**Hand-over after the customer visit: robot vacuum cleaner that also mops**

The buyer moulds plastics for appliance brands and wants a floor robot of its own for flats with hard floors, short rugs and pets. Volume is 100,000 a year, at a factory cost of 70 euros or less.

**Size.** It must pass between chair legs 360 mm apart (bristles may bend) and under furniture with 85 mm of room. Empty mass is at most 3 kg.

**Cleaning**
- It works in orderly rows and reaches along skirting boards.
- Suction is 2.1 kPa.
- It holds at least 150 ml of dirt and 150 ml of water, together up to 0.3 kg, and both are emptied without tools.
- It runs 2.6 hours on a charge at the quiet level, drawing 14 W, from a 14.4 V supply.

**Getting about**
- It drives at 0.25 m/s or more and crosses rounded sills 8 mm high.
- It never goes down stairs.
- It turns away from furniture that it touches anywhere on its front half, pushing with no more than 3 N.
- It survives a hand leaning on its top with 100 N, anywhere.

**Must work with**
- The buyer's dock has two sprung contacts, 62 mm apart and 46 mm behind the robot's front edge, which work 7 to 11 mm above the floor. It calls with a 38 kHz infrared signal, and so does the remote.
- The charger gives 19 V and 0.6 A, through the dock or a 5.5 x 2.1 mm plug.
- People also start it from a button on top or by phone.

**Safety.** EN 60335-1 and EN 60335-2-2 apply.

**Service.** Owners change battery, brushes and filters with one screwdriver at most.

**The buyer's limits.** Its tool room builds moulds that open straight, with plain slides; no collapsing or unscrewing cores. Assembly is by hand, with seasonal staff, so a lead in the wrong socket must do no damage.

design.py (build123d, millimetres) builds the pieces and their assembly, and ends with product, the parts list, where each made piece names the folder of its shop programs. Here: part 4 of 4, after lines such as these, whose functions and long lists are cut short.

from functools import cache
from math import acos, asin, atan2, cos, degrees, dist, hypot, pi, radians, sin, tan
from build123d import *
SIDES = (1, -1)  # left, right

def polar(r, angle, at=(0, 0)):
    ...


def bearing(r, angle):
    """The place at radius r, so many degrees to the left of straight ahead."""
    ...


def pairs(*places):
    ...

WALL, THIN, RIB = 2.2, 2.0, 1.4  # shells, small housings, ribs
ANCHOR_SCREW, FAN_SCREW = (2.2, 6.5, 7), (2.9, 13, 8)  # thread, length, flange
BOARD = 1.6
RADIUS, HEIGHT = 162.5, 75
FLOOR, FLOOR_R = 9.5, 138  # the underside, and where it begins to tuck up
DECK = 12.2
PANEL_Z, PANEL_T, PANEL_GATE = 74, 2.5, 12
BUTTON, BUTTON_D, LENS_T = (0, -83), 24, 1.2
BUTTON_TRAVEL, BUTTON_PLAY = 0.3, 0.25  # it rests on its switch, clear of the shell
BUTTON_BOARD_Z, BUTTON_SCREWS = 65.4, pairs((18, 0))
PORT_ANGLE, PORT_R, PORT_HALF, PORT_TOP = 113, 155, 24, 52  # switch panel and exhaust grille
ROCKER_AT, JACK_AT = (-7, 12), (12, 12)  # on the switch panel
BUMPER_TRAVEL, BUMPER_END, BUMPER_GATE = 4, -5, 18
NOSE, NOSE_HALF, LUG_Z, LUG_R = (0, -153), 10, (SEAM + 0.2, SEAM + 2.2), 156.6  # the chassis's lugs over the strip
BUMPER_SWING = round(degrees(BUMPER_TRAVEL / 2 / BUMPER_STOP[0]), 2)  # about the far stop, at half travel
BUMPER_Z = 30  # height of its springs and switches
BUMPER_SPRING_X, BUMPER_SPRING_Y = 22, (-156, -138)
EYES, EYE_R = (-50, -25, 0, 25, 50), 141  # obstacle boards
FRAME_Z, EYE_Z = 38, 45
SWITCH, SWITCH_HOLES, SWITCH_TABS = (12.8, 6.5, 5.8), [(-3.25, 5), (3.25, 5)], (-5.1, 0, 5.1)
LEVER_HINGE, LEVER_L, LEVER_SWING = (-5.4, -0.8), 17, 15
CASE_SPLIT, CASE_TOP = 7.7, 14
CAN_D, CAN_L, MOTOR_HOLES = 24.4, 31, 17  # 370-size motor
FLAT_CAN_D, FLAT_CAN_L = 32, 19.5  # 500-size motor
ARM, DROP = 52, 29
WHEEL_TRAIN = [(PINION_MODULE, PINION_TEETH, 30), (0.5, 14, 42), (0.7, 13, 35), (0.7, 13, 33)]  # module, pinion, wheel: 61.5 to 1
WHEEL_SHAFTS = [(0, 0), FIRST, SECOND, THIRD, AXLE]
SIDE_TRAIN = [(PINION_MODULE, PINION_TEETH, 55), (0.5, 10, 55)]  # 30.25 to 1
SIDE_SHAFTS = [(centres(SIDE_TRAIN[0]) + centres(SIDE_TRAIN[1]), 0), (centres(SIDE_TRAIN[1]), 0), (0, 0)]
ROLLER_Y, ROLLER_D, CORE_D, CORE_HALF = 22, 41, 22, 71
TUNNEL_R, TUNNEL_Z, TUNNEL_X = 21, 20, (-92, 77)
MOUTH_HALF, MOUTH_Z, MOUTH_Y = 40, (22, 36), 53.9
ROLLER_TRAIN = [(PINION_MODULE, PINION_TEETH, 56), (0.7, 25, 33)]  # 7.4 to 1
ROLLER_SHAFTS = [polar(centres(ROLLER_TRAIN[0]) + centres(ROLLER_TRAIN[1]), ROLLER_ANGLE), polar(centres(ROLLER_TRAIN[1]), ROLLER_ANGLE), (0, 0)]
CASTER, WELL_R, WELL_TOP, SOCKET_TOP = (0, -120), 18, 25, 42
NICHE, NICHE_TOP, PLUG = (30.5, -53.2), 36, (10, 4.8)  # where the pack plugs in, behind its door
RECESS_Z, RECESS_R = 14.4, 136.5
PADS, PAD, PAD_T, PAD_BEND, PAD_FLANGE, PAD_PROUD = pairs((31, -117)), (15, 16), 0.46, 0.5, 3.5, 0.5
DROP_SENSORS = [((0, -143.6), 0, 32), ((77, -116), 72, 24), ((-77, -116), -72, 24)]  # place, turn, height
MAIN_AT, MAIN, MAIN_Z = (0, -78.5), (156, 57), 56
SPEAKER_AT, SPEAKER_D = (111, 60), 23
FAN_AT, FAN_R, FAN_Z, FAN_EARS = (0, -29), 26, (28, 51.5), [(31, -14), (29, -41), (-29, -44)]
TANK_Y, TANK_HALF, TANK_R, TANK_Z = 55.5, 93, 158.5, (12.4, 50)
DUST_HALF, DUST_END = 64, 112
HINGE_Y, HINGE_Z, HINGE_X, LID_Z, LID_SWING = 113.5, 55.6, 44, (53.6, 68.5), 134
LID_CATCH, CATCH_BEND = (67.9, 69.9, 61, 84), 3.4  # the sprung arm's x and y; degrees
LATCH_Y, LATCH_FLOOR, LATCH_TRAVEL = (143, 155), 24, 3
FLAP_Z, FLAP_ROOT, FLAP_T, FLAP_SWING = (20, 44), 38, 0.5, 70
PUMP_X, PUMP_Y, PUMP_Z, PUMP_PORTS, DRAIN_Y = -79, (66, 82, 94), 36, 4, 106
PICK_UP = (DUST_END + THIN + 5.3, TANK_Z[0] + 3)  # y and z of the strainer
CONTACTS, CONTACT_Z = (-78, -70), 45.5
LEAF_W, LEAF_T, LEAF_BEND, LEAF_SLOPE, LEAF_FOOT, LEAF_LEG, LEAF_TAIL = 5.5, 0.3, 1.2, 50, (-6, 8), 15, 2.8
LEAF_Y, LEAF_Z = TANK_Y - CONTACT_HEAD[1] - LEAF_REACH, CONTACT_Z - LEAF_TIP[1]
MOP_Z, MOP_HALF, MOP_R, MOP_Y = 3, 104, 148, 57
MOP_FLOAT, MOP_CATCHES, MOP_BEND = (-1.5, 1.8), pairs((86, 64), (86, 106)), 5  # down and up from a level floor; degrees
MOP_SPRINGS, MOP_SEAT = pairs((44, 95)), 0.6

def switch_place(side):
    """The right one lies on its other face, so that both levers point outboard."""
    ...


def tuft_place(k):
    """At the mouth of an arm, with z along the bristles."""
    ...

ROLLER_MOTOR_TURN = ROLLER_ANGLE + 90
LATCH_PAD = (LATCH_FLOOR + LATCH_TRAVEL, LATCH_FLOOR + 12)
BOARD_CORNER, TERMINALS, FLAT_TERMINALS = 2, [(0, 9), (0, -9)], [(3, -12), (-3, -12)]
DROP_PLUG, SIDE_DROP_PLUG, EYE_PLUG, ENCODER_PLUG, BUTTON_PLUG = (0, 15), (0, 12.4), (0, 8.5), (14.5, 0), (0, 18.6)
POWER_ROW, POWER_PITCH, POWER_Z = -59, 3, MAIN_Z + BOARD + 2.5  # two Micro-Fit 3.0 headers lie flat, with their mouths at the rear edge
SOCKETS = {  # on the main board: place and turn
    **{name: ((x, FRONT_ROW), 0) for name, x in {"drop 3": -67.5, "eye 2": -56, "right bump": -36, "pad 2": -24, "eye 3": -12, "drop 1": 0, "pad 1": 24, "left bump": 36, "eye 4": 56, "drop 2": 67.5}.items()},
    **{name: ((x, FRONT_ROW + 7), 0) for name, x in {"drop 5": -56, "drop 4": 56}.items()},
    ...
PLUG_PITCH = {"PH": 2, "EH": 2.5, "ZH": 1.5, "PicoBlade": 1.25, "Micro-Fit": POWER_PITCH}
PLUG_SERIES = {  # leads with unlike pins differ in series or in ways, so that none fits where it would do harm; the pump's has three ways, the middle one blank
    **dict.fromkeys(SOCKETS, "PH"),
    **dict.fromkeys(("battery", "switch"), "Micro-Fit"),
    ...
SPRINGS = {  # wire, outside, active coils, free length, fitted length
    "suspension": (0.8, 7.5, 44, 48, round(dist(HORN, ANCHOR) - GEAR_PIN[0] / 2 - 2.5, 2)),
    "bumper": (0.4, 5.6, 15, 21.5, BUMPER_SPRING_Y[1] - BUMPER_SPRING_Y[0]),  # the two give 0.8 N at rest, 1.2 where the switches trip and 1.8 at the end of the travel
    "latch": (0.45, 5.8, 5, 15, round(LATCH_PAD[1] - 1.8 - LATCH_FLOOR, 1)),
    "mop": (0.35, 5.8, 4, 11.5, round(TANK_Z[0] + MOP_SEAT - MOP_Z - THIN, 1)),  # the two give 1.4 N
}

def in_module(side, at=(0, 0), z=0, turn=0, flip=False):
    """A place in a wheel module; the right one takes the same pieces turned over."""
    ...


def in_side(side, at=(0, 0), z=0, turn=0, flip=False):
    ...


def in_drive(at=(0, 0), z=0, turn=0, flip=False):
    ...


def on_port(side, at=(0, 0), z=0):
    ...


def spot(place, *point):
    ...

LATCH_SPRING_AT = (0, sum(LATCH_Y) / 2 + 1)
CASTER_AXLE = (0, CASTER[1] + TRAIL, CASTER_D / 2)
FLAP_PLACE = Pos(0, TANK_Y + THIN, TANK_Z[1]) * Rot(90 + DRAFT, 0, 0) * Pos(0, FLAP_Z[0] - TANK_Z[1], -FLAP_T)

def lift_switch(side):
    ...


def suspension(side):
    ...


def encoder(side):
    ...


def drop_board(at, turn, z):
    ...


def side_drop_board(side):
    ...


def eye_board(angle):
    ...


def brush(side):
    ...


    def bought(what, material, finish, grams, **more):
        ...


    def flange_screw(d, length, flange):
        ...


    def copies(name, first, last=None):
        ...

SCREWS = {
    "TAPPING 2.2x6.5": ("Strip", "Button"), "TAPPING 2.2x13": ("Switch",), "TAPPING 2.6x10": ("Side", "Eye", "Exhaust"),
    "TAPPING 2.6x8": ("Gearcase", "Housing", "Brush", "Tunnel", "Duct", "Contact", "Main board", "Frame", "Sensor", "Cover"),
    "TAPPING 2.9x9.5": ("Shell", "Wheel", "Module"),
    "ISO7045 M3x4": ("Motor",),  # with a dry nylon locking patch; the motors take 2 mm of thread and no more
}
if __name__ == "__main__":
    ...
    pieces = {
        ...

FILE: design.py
        "Caster pin": bought("steel pin 3 x 22, knurled at one end", "steel", "zinc steel", 1.2),
        "Anchor screw": flange_screw(*ANCHOR_SCREW),
        "Fan screw": flange_screw(*FAN_SCREW),
        **{f"{use} screw": {"bought": size} for size, uses in SCREWS.items() for use in uses},
    }

    # ------------------------------------------------------------ mechanism
    X, Y, Z = [1, 0, 0], [0, 1, 0], [0, 0, 1]
    UP, DOWN, FRONT, REAR = Z, [0, 0, -1], [0, -1, 0], Y

    def hinge(name, on, at, axis, **more):
        return {"name": name, "type": "hinge", "on": on, "moves": name, "at": list(at), "axis": axis, **more}

    def slide(name, on, at, axis, span, **more):
        return {"name": name, "type": "slide", "on": on, "moves": name, "at": list(at), "axis": axis, "range": span, **more}

    def geared(names, gears, train):
        """Each shaft follows the next one, from the motor to the output."""
        return [{"follows": a, "drive": b, "ratio": -wheel / teeth_on_pinion, "between": [p, q]} for a, b, p, q, (_, teeth_on_pinion, wheel) in zip(names, names[1:], gears, gears[1:], train)]

    def put(names, way=None, travel=30, **more):
        return {"put": [names] if isinstance(names, str) else names, **({"from": way, "travel": travel} if way else {}), **more}

    def group(name, *steps):
        return {"group": name, "steps": list(steps)}

    bodies = {
        "frame": ["Chassis-1"],
        "bumper": ["Bumper-1", "Dark band-1", "Buffer-1", "Bumper strip-1", *copies("Strip screw", 1, 6)],
        "button": ["Button-1", "Light guide-1", "Tact plunger-1"],
        "caster swivel": ["Caster fork-1", "Caster stem-1", "Caster clip-1", "Caster pin-1"],
        "caster roller": ["Caster roller-1"],
        "fan": ["Impeller-1"],
        "roller": ["Output gear-3", "Roller core-1", "Roller pile-1", "Drive plug-1", "Idle plug-1", "Roller pin-1", "Bearing inner ring-1"],
        "roller gear": ["Roller gear-1"],
        "roller rotor": ["Roller rotor-1", "Motor pinion-5"],
        "tank": ["Tank-1", "Tank cap-1", "Inlet flap-1", "Fill plug-1", "Pump-1", "Inlet tube-1", "Strainer-1", "Outlet tube-1", "Latch spring-1", *copies("Hinge pin", 1, 2), *copies("Tank contact", 1, 2)],
        "mop": ["Mop plate-1", "Mop cloth-1", *copies("Hook tape", 1, 3), *copies("Mop spring", 1, 2)],
        "latch": ["Tank latch-1"],
        "lid": ["Bin lid-1", "Lid seal-1", "Fine filter-1", "Mesh filter-1"],
    }
    roller_shafts = ["roller rotor", "roller gear", "roller"]
    joints = [
        {"name": "bumper", "type": "turn-slide", "on": "frame", "moves": "bumper", "at": [*NOSE, BUMPER_Z], "axis": Y, "about": Z,
         "range": {"slide": [0, BUMPER_TRAVEL], "turn": [-BUMPER_SWING, BUMPER_SWING]}, "after": {"bumper.slide": BUMPER_TRAVEL / 2}},
        slide("button", "frame", (*BUTTON, HEIGHT), DOWN, [-BUTTON_PLAY, BUTTON_TRAVEL], holds_by=["Tact plunger-1", "Tact switch-1"]),
        hinge("caster swivel", "frame", (*CASTER, WELL_TOP), Z),
        hinge("caster roller", "caster swivel", CASTER_AXLE, X),
        hinge("fan", "frame", (*FAN_AT, FAN_Z[0]), Z),
        *[hinge(name, "frame", spot(in_drive(at)), X) for name, at in zip(roller_shafts, ROLLER_SHAFTS)],
        slide("tank", "frame", (0, DUST_END, TANK_Z[0]), Y, [0, 125], after={"latch": LATCH_TRAVEL}, comes_out=True, holds_by=["Tank latch-1", "Top shell-1"]),
        slide("latch", "tank", (*LATCH_SPRING_AT, LATCH_PAD[1]), DOWN, [0, LATCH_TRAVEL]),
        slide("mop", "tank", (0, MOP_SPRINGS[0][1], TANK_Z[0]), UP, list(MOP_FLOAT), lifted=True),
        hinge("lid", "tank", (0, HINGE_Y, HINGE_Z), [-1, 0, 0], range=[0, LID_SWING], after={"latch": LATCH_TRAVEL, "tank": 125, "left lid catch": CATCH_BEND, "right lid catch": CATCH_BEND}, holds_by=["Bin lid-1", "Tank cap-1"]),
    ]
    couples = geared(roller_shafts, ["Motor pinion-5", "Roller gear-1", "Output gear-3"], ROLLER_TRAIN)
    drives = [
        {"joint": "roller", "by": ["Roller motor-1", "Roller rotor-1"], "rated": 0.031, "peak": 0.06, "speed": 6900},
        {"joint": "fan", "by": ["Fan-1", "Impeller-1"], "rated": 0.006, "peak": 0.009, "speed": 150000},
    ]
    stops = [
        *[{"joint": "bumper.slide", "at": at, "between": ["Bumper strip-1", "Chassis-1"]} for at in (0, BUMPER_TRAVEL)],
        *[{"joint": "mop", "at": at, "between": [piece, "Tank-1"]} for at, piece in zip(MOP_FLOAT, ("mop catch 1", "Mop plate-1"))],
        {"joint": "latch", "at": 0, "between": ["Tank latch-1", "Tank cap-1"]},
        {"joint": "latch", "at": LATCH_TRAVEL, "between": ["Tank latch-1", "Tank-1"]},
        {"joint": "button", "at": -BUTTON_PLAY, "between": ["Button-1", "Top shell-1"]},
        {"joint": "button", "at": BUTTON_TRAVEL, "between": ["Tact plunger-1", "Tact switch-1"]},
        {"joint": "lid", "at": LID_SWING, "between": ["Bin lid-1", "Tank cap-1"]},
    ]
    springs = [{"copy": "Latch spring-1", "from": ["tank", [*LATCH_SPRING_AT, LATCH_FLOOR]], "to": ["latch", [*LATCH_SPRING_AT, LATCH_FLOOR + SPRINGS["latch"][4]]]}]
    springs += [{"copy": f"Mop spring-{n}", "from": ["mop", [*at, MOP_Z + THIN]], "to": ["tank", [*at, TANK_Z[0] + MOP_SEAT]]} for n, at in enumerate(MOP_SPRINGS, 1)]
    joins = [
        ["Glossy panel-1", "Top shell-1", "glue"], ["Light guide-1", "Button-1", "glue"], ["Tact switch-1", "Button board-1", "solder"],
        ["Power switch-1", "Switch panel-1", "snap"], ["Exhaust foam-1", "Exhaust grille-1", "glue"], ["Dark band-1", "Bumper-1", "glue"], ["Buffer-1", "Bumper-1", "glue"],
        ["Bush-3", "Roller case-1", "press"], ["Motor pinion-5", "Roller rotor-1", "press"], ["Roller pile-1", "Roller core-1", "glue"],
        ["Drive plug-1", "Roller core-1", "glue"], ["Idle plug-1", "Roller core-1", "glue"], ["Roller pin-1", "Idle plug-1", "press"],
        ["Bearing inner ring-1", "Roller pin-1", "press"], ["Bearing outer ring-1", "Idle cap-1", "press"],
        ["Guard lip-1", "Roller guard-1", "glue"], ["Roller guard-1", "Roller housing-1", "snap"],
        ["Caster stem-1", "Caster fork-1", "press"], ["Caster pin-1", "Caster fork-1", "press"], ["Caster clip-1", "Caster stem-1", "snap"],
        ["Duct hood-1", "Duct tray-1", "weld"], ["Tank cap-1", "Tank-1", "weld"],  # both ultrasonic
        ["Fan seal-1", "Duct tray-1", "glue"], ["Outlet seal-1", "Duct hood-1", "glue"], ["Inlet seal-1", "Roller housing-1", "glue"], ["Lid seal-1", "Bin lid-1", "glue"],
        ["Mesh filter-1", "Bin lid-1", "press"], ["Fill plug-1", "Tank cap-1", "press"], ["Inlet tube-1", "Pump-1", "press"], ["Outlet tube-1", "Pump-1", "press"], ["Outlet tube-1", "Tank-1", "press"],
        ["Inlet tube-1", "Tank-1", "press"], ["Strainer-1", "Inlet tube-1", "press"], ["Inlet flap-1", "Tank-1", "glue"], ["Exhaust seal-1", "Exhaust tray-1", "glue"],
        ["Speaker-1", "Chassis-1", "glue"], ["Battery pad-1", "Battery door-1", "glue"],
        ["Battery socket-1", "Chassis-1", "snap"], ["Battery plug-1", "Battery socket-1", "press"],
        *[[pad, "Battery-1", "glue"] for pad in copies("Battery pad", 2, 5)],
        *[[tape, "Mop plate-1", "glue"] for tape in copies("Hook tape", 1, 3)],
        *[[spring, "Mop plate-1", "press"] for spring in copies("Mop spring", 1, 2)],
        *[[grommet, "Fan-1", "snap"] for grommet in copies("Fan grommet", 1, 3)],
    ]
    limbs = [{"name": "inlet flap", "of": "Inlet flap-1", "box": [[-MOUTH_HALF - 4, -1, -1], [MOUTH_HALF + 4, FLAP_ROOT - FLAP_Z[0], 1]], "at": spot(FLAP_PLACE, 0, FLAP_ROOT - FLAP_Z[0], 0), "axis": X, "range": [0, FLAP_SWING]}]
    mop_catches = {f"mop catch {k}": [x / abs(x), 0, 0] for k, (x, _) in enumerate(MOP_CATCHES, 1)}  # and the way that each gives
    for (name, (side, _, _)), (x, y) in zip(mop_catches.items(), MOP_CATCHES):
        root = MOP_Z + THIN + 0.3
        limbs.append({"name": name, "of": "Mop plate-1", "box": [[x - 2, y - 4.3, root], [x + 2, y + 4.3, 21]], "at": [x + side * 0.75, y, root], "axis": [0, side, 0], "range": [0, MOP_BEND]})
    followers, modules, side_drives, brushes = [], [], [], []
    for n, (side, hand) in enumerate(zip(SIDES, ("left", "right")), 1):
        own, out, inward, arm = hand.capitalize(), [side, 0, 0], [-side, 0, 0], f"{hand} arm"
        case, lid, housing, cover = (f"{own} {name}-1" for name in ("gearcase", "gearcase lid", "wheel housing", "housing cover"))
        pins, motor_screws, case_screws = copies("Pin", 4 * n - 3, 4 * n), copies("Motor screw", 2 * n - 1, 2 * n), copies("Gearcase screw", 3 * n - 2, 3 * n)
        tufts = copies("Bristle tuft", 3 * n - 2, 3 * n)
        wheel_shafts = [f"{hand} {name}" for name in ("wheel rotor", "first gear", "second gear", "third gear", "wheel")]
        wheel_gears = [f"{name}-{n}" for name in ("Motor pinion", "First gear", "Second gear", "Third gear", "Output gear")]
        side_shafts = [f"{hand} {name}" for name in ("side rotor", "side gear", "brush")]
        side_gears = [f"Motor pinion-{n + 2}", f"Side gear-{n}", f"Brush gear-{n}"]
        bodies |= {name: [gear] for name, gear in zip(wheel_shafts + side_shafts, wheel_gears + side_gears)}
        bodies |= {arm: [case, lid, f"Wheel motor-{n}", f"Encoder board-{n}", f"Bush-{n}", *pins, *motor_screws, *case_screws], f"{hand} bump switch": [f"Switch lever-{n}"], f"{hand} lift switch": [f"Switch lever-{n + 2}"]}
        bodies[wheel_shafts[0]] += [f"Wheel rotor-{n}", f"Encoder magnet-{n}"]
        bodies[wheel_shafts[-1]] += [f"Wheel-{n}", f"Tyre-{n}", f"Wheel screw-{n}"]
        bodies[side_shafts[0]] += [f"Side rotor-{n}"]
        bodies[side_shafts[-1]] += [f"Brush hub-{n}", f"Brush screw-{n}", f"Felt washer-{n}", *tufts]
        joints += [
            hinge(arm, "frame", spot(in_module(side)), [-1, 0, 0], range=[0, DROP], lifted=True, after={f"{hand} brush": 45 * side}),
            *[hinge(name, arm, spot(in_module(side, at)), X) for name, at in zip(wheel_shafts, WHEEL_SHAFTS)],
            *[hinge(name, "frame", spot(in_side(side, at)), Z) for name, at in zip(side_shafts, SIDE_SHAFTS)],
            hinge(f"{hand} bump switch", "frame", spot(switch_place(side), *LEVER_HINGE, 0), [0, 0, side], range=[0, LEVER_SWING]),
            hinge(f"{hand} lift switch", "frame", spot(lift_switch(side), *LEVER_HINGE, 0), X, range=[0, LEVER_SWING]),
        ]
        couples += geared(wheel_shafts, wheel_gears, WHEEL_TRAIN) + geared(side_shafts, side_gears, SIDE_TRAIN)
        drives += [
            {"joint": wheel_shafts[-1], "by": [f"Wheel motor-{n}", f"Wheel rotor-{n}"], "rated": 0.11, "peak": 0.3, "speed": 480},
            {"joint": side_shafts[-1], "by": [f"Side motor-{n}", f"Side rotor-{n}"], "rated": 0.03, "peak": 0.06, "speed": 900},
        ]
        stops += [{"joint": arm, "at": at, "between": [lid, cover]} for at in (0, DROP)]
        followers += [
            {"joint": f"{hand} bump switch", "between": [f"Switch lever-{n}", "Bumper-1"], "toward": -1},
            {"joint": f"{hand} lift switch", "between": [f"Switch lever-{n + 2}", case], "toward": -1},
        ]
        springs += [
            {"copy": f"Suspension spring-{n}", "from": [arm, spot(suspension(side))], "to": ["frame", spot(suspension(side), 0, 0, SPRINGS["suspension"][4])]},
            {"copy": f"Bumper spring-{n}", "from": ["bumper", [side * BUMPER_SPRING_X, BUMPER_SPRING_Y[0], BUMPER_Z]], "to": ["frame", [side * BUMPER_SPRING_X, BUMPER_SPRING_Y[1], BUMPER_Z]]},
        ]
        near, far = sorted((side * (LID_CATCH[0] - 0.5), side * (LID_CATCH[1] + 1.5)))
        limbs.append({"name": f"{hand} lid catch", "of": "Bin lid-1", "box": [[near, LID_CATCH[2] - 1, 46], [far, LID_CATCH[3] - 1, 61]], "at": [side * sum(LID_CATCH[:2]) / 2, LID_CATCH[3] - 1, HINGE_Z], "axis": [0, 0, -side], "range": [0, CATCH_BEND]})
        joins += [
            [f"Bush-{n}", case, "press"], [wheel_gears[0], f"Wheel rotor-{n}", "press"], [f"Encoder magnet-{n}", f"Wheel rotor-{n}", "press"],
            [f"Encoder board-{n}", f"Wheel motor-{n}", "solder"], [f"Tyre-{n}", f"Wheel-{n}", "overmould"], [side_gears[0], f"Side rotor-{n}", "press"],
            [f"Hinge pin-{n}", "Tank cap-1", "press"], [f"Tank contact-{n}", "Tank-1", "press"],
            *[[name, f"Brush hub-{n}", "glue"] for name in tufts],
        ]
        modules += [
            group(arm, put(case), put(f"Bush-{n}", inward), put([f"Wheel motor-{n}", f"Wheel rotor-{n}"], inward, 45), put(motor_screws, out), put(wheel_gears[0], out), put(pins, out),
                  *[put(wheel_gears[k], out) for k in (2, 4, 1, 3)], put(lid, out), put(case_screws, out)),
            group(f"{hand} wheel", put(f"Wheel-{n}"), put(f"Tyre-{n}", in_place="poured")),  # injection moulded over it
            group(f"{hand} housing", put(housing), put([f"Snap switch-{n + 2}", f"Switch lever-{n + 2}"], out), put(f"Switch screw-{n + 2}", out)),
            group(f"{hand} module", put(cover), put(f"@{arm}", inward), put(f"Suspension spring-{n}", inward), put(f"Anchor screw-{n}", inward), put(f"@{hand} wheel", inward), put(f"Wheel screw-{n}", inward),
                  put(f"@{hand} housing", inward, 50), put(copies("Housing screw", 3 * n - 2, 3 * n), out), put(f"Encoder board-{n}", inward), put(f"Encoder magnet-{n}", inward)),
        ]
        side_drives += [
            group(f"{hand} side motor", put(f"Side case lid-{n}"), put([f"Side motor-{n}", f"Side rotor-{n}"], UP), put(copies("Motor screw", 2 * n + 3, 2 * n + 4), DOWN), put(side_gears[0], DOWN)),
            put(f"Side case-{n}", UP, 60), put(f"Pin-{n + 8}", UP, 60), put(side_gears[2], UP, 60), put(side_gears[1], UP, 60), put(f"@{hand} side motor", UP, 60), put(copies("Side screw", 3 * n - 2, 3 * n), UP, 60),
        ]
        brushes += [
            group(f"{hand} brush", put(f"Brush hub-{n}"), *[put(name, [round(v, 4) for v in Plane(brush(side) * tuft_place(k)).z_dir], 12) for k, name in enumerate(tufts)]),
            put(f"Felt washer-{n}", DOWN), put(f"@{hand} brush", DOWN), put(f"Brush screw-{n}", DOWN),
        ]

    # ------------------------------------------------------------ order of assembly
    LEFT, RIGHT = X, [-1, 0, 0]
    port_out = {side: [*bearing(1, side * PORT_ANGLE), 0] for side in SIDES}
    port_in = {side: [-v for v in port_out[side]] for side in SIDES}
    order = [
        put("Chassis-1"),
        group("caster", put("Caster fork-1"), put("Caster stem-1", DOWN), put("Caster roller-1", DOWN), put("Caster pin-1", LEFT)),
        put("@caster", DOWN, 40), put("Caster clip-1", RIGHT, 10),
        put([*copies("Drop sensor board", 1, 3), *copies("Side drop board", 1, 2)], UP, 50), put(copies("Sensor screw", 1, 5), UP, 50), put("Speaker-1", UP, 60), put("Battery socket-1", UP, 50),
        *[put([f"Snap switch-{n}", f"Switch lever-{n}"], UP, 50) for n in (1, 2)], put(copies("Switch screw", 1, 2), UP, 50),
        *side_drives,
        group("roller drive", put("Roller case-1"), put("Bush-3", RIGHT), put(["Roller motor-1", "Roller rotor-1"], RIGHT), put(copies("Motor screw", 9, 10), LEFT), put("Motor pinion-5", LEFT),
              put("Pin-11", LEFT), put("Output gear-3", LEFT), put("Roller gear-1", LEFT), put("Roller case lid-1", LEFT), put(copies("Gearcase screw", 7, 9), LEFT)),
        group("cleaning head", put("Roller housing-1"), put("@roller drive", LEFT, 45), put("Inlet seal-1", REAR)),
        put("@cleaning head", UP, 70), put(copies("Tunnel screw", 1, 6), UP, 60),
        *modules, put("@left module", UP, 80), put("@right module", UP, 80), put(copies("Module screw", 1, 6), UP, 60),
        group("blower", put(["Fan-1", "Impeller-1"]), put(copies("Fan grommet", 1, 3), UP)),
        put("@blower", UP, 60), put(copies("Fan screw", 1, 3), UP, 60),
        group("duct", put("Duct tray-1"), put("Duct hood-1", UP), put("Fan seal-1", DOWN), put("Outlet seal-1", REAR)),
        put("@duct", UP), put(copies("Duct screw", 1, 2), UP), put(copies("Contact leaf", 1, 2), UP), put(copies("Contact screw", 1, 2), UP),
        group("switch panel", put("Switch panel-1"), put("Power switch-1", port_out[1]), put("Charging jack-1", port_out[1]), put("Jack nut-1", port_in[1])),
        group("grille", put("Exhaust grille-1"), put("Exhaust foam-1", port_in[-1])),
        group("exhaust duct", put("Exhaust tray-1"), put("Exhaust hood-1", UP), put("Exhaust seal-1", LEFT)),
        put("@switch panel", UP, 50), put("@grille", UP, 50), put("@exhaust duct", UP, 60), put(copies("Exhaust screw", 1, 2), UP), put(copies("Bumper spring", 1, 2), UP, 50),
        put("Front frame-1", UP, 40), put(copies("Frame screw", 1, 4), UP, 40), put(copies("Obstacle board", 1, 5), UP), put(copies("Eye hood", 1, 5), UP), put(copies("Eye screw", 1, 5), UP),
        group("bottom cover", put("Bottom cover-1"), put(copies("Charging pad", 1, 2), UP)),  # their leads are soldered on first, and each plug is passed up through its hole
        put("@bottom cover", DOWN), put(copies("Cover screw", 1, 4), DOWN),
        put("Main board-1", UP), put(copies("Main board screw", 1, 4), UP),
        group("pump", put("Pump-1"), put("Outlet tube-1", REAR, 8)),
        group("vessel", put("Tank-1"), put(copies("Tank contact", 1, 2), FRONT), put("Inlet flap-1", path=[[0, 10, 0], [0, 0, 40]]), put("@pump", UP, 45), put("Strainer-1", UP, 45), put("Inlet tube-1", in_place="threaded"),
              put("Latch spring-1", UP), put("Tank latch-1", UP), put("Tank cap-1", UP), put("Fill plug-1", UP)),
        group("tank", put("Bin lid-1"), put("Lid seal-1", DOWN), put("Fine filter-1", DOWN), put("Mesh filter-1", DOWN),
              put("@vessel", DOWN, aside={"left lid catch": RIGHT, "right lid catch": LEFT}), put("Hinge pin-1", LEFT, 14), put("Hinge pin-2", RIGHT, 14)),
        group("tank with mop", put("Mop plate-1"), put([*copies("Hook tape", 1, 3), "Mop cloth-1"], DOWN), put(copies("Mop spring", 1, 2), UP), put("@tank", UP, aside=mop_catches)),
        put("@tank with mop", REAR, 125),
        group("button", put("Button-1"), put("Light guide-1", UP)),
        group("button board", put("Button board-1"), put(["Tact switch-1", "Tact plunger-1"], UP)),
        group("top", put("Top shell-1"), put("Glossy panel-1", UP), put("@button", DOWN), put("@button board", DOWN), put(copies("Button screw", 1, 2), DOWN)),
        put("@top", UP, 60), put(copies("Shell screw", 1, 6), DOWN, 70),
        group("bumper", put("Bumper-1"), put("Dark band-1", FRONT, 150), put("Buffer-1", FRONT, 150)),
        put("@bumper", FRONT, 170), put("Bumper strip-1", DOWN), put(copies("Strip screw", 1, 6), DOWN),
        group("battery door", put("Battery door-1"), put("Battery pad-1", UP)),
        group("battery", put("Battery-1"), *[put(pad, way) for pad, way in zip(copies("Battery pad", 2, 5), (LEFT, REAR, RIGHT, FRONT))]),
        put("Battery plug-1", DOWN), put("@battery", DOWN, 55), put("@battery door", DOWN), put(copies("Cover screw", 5, 6), DOWN),
        group("idle cap", put("Idle cap-1"), put(["Bearing outer ring-1", "Bearing inner ring-1"], LEFT)),
        group("roller", put("Roller core-1"), put("Roller pile-1", LEFT, 150), put("Drive plug-1", LEFT), put("Idle plug-1", RIGHT), put("Roller pin-1", RIGHT), put("@idle cap", RIGHT)),
        put("@roller", path=[[-8.8, 0, 0], [0, 0, -50]]),
        group("guard", put("Roller guard-1"), put("Guard lip-1", DOWN)),
        put("@guard", DOWN),
        *brushes,
    ]

    # ------------------------------------------------------------ wiring
    def lead(d, colour, *corners, start=None, body="frame"):
        """A cable along straight runs with bends of four diameters; its first run may ride on the body named in start."""
        points = [Vector(c) for c in corners]
        ways = [(b - a).normalized() for a, b in zip(points, points[1:])]
        through = [(points[0], ways[0])]
        for corner, come, go in zip(points[1:], ways, ways[1:]):
            back = 3.7 * d * tan(radians(come.get_angle(go)) / 2)
            through += [(corner - come * back, come), (corner + go * back, go)]
        through.append((points[-1], ways[-1]))
        return {"d": d, "finish": f"{colour} rubber", "through": [[start if start and k < 2 else body, [round(v, 2) for v in at], [round(v, 3) for v in way]] for k, (at, way) in enumerate(through)]}

    LOFT = 68.5  # the height at which leads cross under the top shell

    def to_socket(name, x, y, shift=0):
        """The last runs of a lead: up at x, y, across, and down into its socket on the main board."""
        (sx, sy), turn = SOCKETS[name]
        sx, sy = polar(shift * PLUG_PITCH[PLUG_SERIES[name]] / PLUG_PITCH["PH"], turn, (sx, sy))
        return [(x, y, LOFT), (sx, sy, LOFT), (sx, sy, MAIN_Z + BOARD)]

    def rising(name, *corners, shift=0):
        return [*corners, *to_socket(name, *corners[-1][:2], shift)]

    def cores(count, pitch=2):
        """The colours of a plug's wires, and where each pin lies from its middle."""
        colours = ("red", *("yellow", "white", "blue")[:count - 2], "black")
        return [(colour, (k - (count - 1) / 2) * pitch) for k, colour in enumerate(colours)]

    def to_header(name, x, y, shift):
        """The last runs of a power lead: up at x, y, and forward into its header at the main board's edge."""
        return [(x, y, POWER_Z), (SOCKETS[name][0][0] + shift, MAIN_AT[1] + MAIN[1] / 2, POWER_Z)]

    POLES = cores(2)
    # Rails, all on the main board:
    #   VBAT 14.4 V (12 to 16.8), 3 A at full suction and 5.2 A with every drive at its peak: battery pack -> slow 6.3 A fuse -> rocker switch,
    #     on 8.5 A plugs and 0.75 mm2 wire. Fan 1.4 A, roller 0.55 A (peak 1.1), wheels 2 x 0.25 A (limited to 0.65), side brushes 2 x 0.1 A (peak 0.2).
    #   SYSTEM: charging pads, jack (19 V, 0.6 A) or VBAT, each through its diode. It feeds the 5 V stage, so that the dock wakes a flat robot, and the
    #     charger chip, which by itself trickles a flat pack, holds 0.5 A and 16.8 V, watches the thermistor and ends the charge.
    #   5 V, 1 A: step-down from SYSTEM. Pump 0.1 A, speaker 0.25 A.
    #   3.3 V, 0.55 A: regulator from 5 V. Controller, gyroscope, radio, encoders, receivers, and the pulsed infrared lamps.
    # Each wheel motor has a DRV8870 and its Hall encoder an input, through five wires. Side brushes, roller, pump and speaker have a
    # low-side transistor and two wires; roller and side brushes also a shunt, by which the controller stops a jammed one. The right side
    # motor's poles are crossed, so that both brushes sweep inward. The fan has its own driver: supply, PWM and speed in four wires. Bump,
    # lift, drop and obstacle sensors and the button go to inputs of the controller, which stops every drive on them; the rocker cuts VBAT.
    cables = [
        *[lead(1.2, colour, (-13, FAN_AT[1] - pin, 22), *rising("fan", (-39 + pin, -33 - pin / 2, 22), shift=pin)) for colour, pin in cores(4)],
    ]
    for colour, pin in cores(4):  # the button's lead lies in a loop of 220, so that it is plugged in with the top shell standing beside the robot
        x, y, z = pin / 2, BUTTON[1] + BUTTON_PLUG[1], BUTTON_BOARD_Z + BOARD + 0.3
        cables.append(lead(0.6, colour, (x, y, z), (x, -56 + x, LOFT + 0.8), (-30 + x, -45 + x, LOFT + 0.8), (-40 + x, 40 + x, LOFT + 0.8), (-30 - x, 40 + x, LOFT + 0.8), *to_socket("button", 0, 0, pin)[1:]))
    for colour, pin in cores(3, POWER_PITCH):  # the pack's lead is long enough to lift the pack out before it is unplugged
        x, y, lane, low = NICHE[0] + pin, NICHE[1], NICHE[1] - 0.6 * pin, (FLOOR + THIN + RECESS_Z) / 2
        cables.append(lead(1.7, colour, (pin - 28, -66, low + 0.55), (pin - 28, lane, low), (x, lane, low), (x, lane, NICHE_TOP - 10)))
        cables.append(lead(1.7, colour, (x, y, NICHE_TOP + 4), (x, y, NICHE_TOP + 11), (x, y + 22, NICHE_TOP + 11), *to_header("battery", x, y + 22, pin)))
    for colour, pin in cores(4):
        for k, (sensor, (dx, dy)) in enumerate(zip(DROP_SENSORS, [(0, 2.4), *pairs((-2, 0.6))]), 1):  # leaning past the obstacle boards
            x, y, z = spot(drop_board(*sensor), DROP_PLUG[0] + pin, DROP_PLUG[1], BOARD)
            cables.append(lead(0.8, colour, *rising(f"drop {k}", (x, y, z), (x, y, z + 6), (x + dx, y + dy, EYE_Z - 1), shift=pin)))
        for k, side in enumerate(SIDES, 4):  # over the wheel module
            x, y, z = spot(side_drop_board(side), SIDE_DROP_PLUG[0], SIDE_DROP_PLUG[1] + pin, BOARD)
            cables.append(lead(0.8, colour, *rising(f"drop {k}", (x, y, z), (x, y, z + 10), (x - side, y - 28, 60), shift=pin)))
    for k, angle in enumerate(EYES, 1):
        cables += [lead(0.8, colour, *rising(f"eye {k}", spot(eye_board(angle), EYE_PLUG[0] + pin, EYE_PLUG[1], BOARD), shift=pin)) for colour, pin in cores(4)]
    for k, (colour, pole) in enumerate(POLES):
        x, y, z = spot(in_drive(ROLLER_SHAFTS[0], turn=ROLLER_MOTOR_TURN), *TERMINALS[k], -CAN_L - 2.6)
        cables.append(lead(1.2, colour, (x, y, z), *rising("roller", (x - 5.5, y, z), shift=pole)))
        x, y = PADS[k]  # each pad's wire has a plug of its own, and 40 of slack for lowering the cover
        cables.append(lead(1.2, colour, *rising(f"pad {k + 1}", (x, y, FLOOR - PAD_PROUD + PAD_T), (x, y, 28), (x / 3, y + 7, 36), (x * 1.15, y + 5, 48), shift=pole)))
        x, pump_x = CONTACTS[k], PUMP_X + 3 * pole
        cables.append(lead(1, colour, (x, LEAF_Y - 4.5, LEAF_Z + LEAF_T + 0.4), (x, 24 + pole, LEAF_Z + 1), (-38.5 + pole, 4 + pole, LEAF_Z + 1), *rising("pump", (-38.5 + pole, -29, LEAF_Z + 1), shift=2 * pole)))
        cables.append(lead(0.8, colour, (x, TANK_Y + 4.4, CONTACT_Z - 1), (pump_x, TANK_Y + 4.4, PUMP_Z), (pump_x, PUMP_Y[0], PUMP_Z), body="tank"))
        x, y, _ = spot(on_port(1, ROCKER_AT), 3.5 * pole, 0, -24)
        shift, run = POWER_PITCH * pole / 2, POWER_Z - 2 * pole
        cables.append(lead(1.7, colour, spot(on_port(1, ROCKER_AT), 3.5 * pole, 0, -17.1), spot(on_port(1, ROCKER_AT), 3.5 * pole, 0, -24), (x, y, run - 4), (86, 46, run - 4), *to_header("switch", SOCKETS["switch"][0][0] + shift, -30, shift)))
        ends = {  # each with the place where its wire turns up
            "jack": (1.2, on_port(1, JACK_AT) * Pos(1.5 * pole, 0, -13), 6),
            "speaker": (1, Pos(SPEAKER_AT[0] + 4 * pole, SPEAKER_AT[1], DECK + 5), 0),
        }
        for lane, (name, (d, end, back)) in enumerate(ends.items(), 1):
            x, y, _ = spot(end, 0, 0, -back)
            run = 55 + 1.6 * pole - lane
            cables.append(lead(d, colour, spot(end), *[spot(end, 0, 0, -back)] * bool(back), (x, y, run), (88 + 3 * lane, 46, run), *rising(name, (46 + 3.5 * lane + pole, -37, run), shift=pole)))
    for side, hand in zip(SIDES, ("left", "right")):
        for colour, pin in cores(5):
            plug = spot(encoder(side), ENCODER_PLUG[0], side * pin, BOARD)
            cables.append(lead(1, colour, plug, (side * 80.5, *plug[1:]), *rising(f"{hand} wheel", (side * 81, pin - 42, 58), shift=pin), start=f"{hand} arm"))
        for k, (colour, pole) in enumerate(POLES):
            x, y, z = spot(in_side(side, SIDE_SHAFTS[0], CASE_TOP, 90, True), *FLAT_TERMINALS[::side][k], -FLAT_CAN_L - 1.5)
            cables.append(lead(1, colour, (x, y, z), *rising(f"{hand} brush", (x + side * 7, y, z), shift=pole)))
            tab, bend = (SWITCH_TABS[k], SWITCH[1] + 2.5, 0), (SWITCH_TABS[k], SWITCH[1] + 5.6, 0)
            x, y, z = spot(switch_place(side), *bend)
            cables.append(lead(0.8, colour, spot(switch_place(side), *tab), (x, y, z), *rising(f"{hand} bump", (side * (37.5 - 1.5 * k), -123 + k, z), shift=pole)))
            x, y, z = spot(lift_switch(side), *bend)
            cables.append(lead(0.8, colour, spot(lift_switch(side), *tab), (x, y, z), *rising(f"{hand} lift", (side * 93, y, z), shift=pole)))

    product = {
        "name": "Robot vacuum and mop",
        "yearly": 100000,
        "pieces": pieces,
        "bodies": bodies,
        "joins": joins,
        "joints": joints,
        "stops": stops,
        "couples": couples,
        "followers": followers,
        "limbs": limbs,
        "bends": [[tuft, f"Tyre-{1 + k // 3}"] for k, tuft in enumerate(copies("Bristle tuft", 1, 6))] + [[f"Contact leaf-{n}", f"Tank contact-{n}"] for n in (1, 2)],
        "springs": springs,
        "drives": drives,
        "rolls": {"along": FRONT, "wheels": [["left wheel", "Tyre-1"], ["right wheel", "Tyre-2"], ["caster roller", "Caster roller-1"]]},
        "tools": [{"on": "Tank-1", "at": [0, DUST_END, 30], "payload_kg": 0.3}],  # water and dirt
        "cables": cables,
        "order": order,
        "show": [
            {"move": {"button": BUTTON_TRAVEL}, "seconds": 0.3},
            {"move": {"button": 0}, "light": True, "seconds": 0.3},
            {"move": {"roll": 400, "left brush": -1080, "right brush": 1080, "roller": 2880, "fan": 7200}, "seconds": 2.4, "steady": True},
            {"move": {"bumper.slide": BUMPER_TRAVEL}, "seconds": 0.3},
            {"move": {"bumper.slide": BUMPER_TRAVEL / 2, "bumper.turn": BUMPER_SWING}, "seconds": 0.2},
            {"move": {"bumper.slide": 0, "bumper.turn": 0, "caster swivel": 180}, "seconds": 0.4},
            {"move": {"roll": 250, "left brush": -1440, "right brush": 1440, "roller": 3960, "fan": 10080}, "seconds": 1, "steady": True},
            {"move": {"latch": LATCH_TRAVEL}, "seconds": 0.3},
            {"move": {"tank": 125}, "seconds": 1},
        ],
        "spec": {
            "size": [2 * RADIUS, None, PANEL_Z + PANEL_T],
            "grams": 2500,
            "volts": 14.4,
            "watts": 14,
            "run_hours": 2.6,
            "flows": [
                {"of": "air", "bar": -0.021, "in": [0, ROLLER_Y + TUNNEL_R + 4, sum(MOUTH_Z) / 2], "out": [*bearing(PORT_R - 12, -PORT_ANGLE), 38], "open": {"inlet flap": FLAP_SWING}, "bore": 8},
                {"of": "water", "bar": 0.1, "in": [PUMP_X, PICK_UP[0], PICK_UP[1] + 2], "out": [PUMP_X, DRAIN_Y, TANK_Z[0]], "bore": 1.5},
            ],
        },
    }
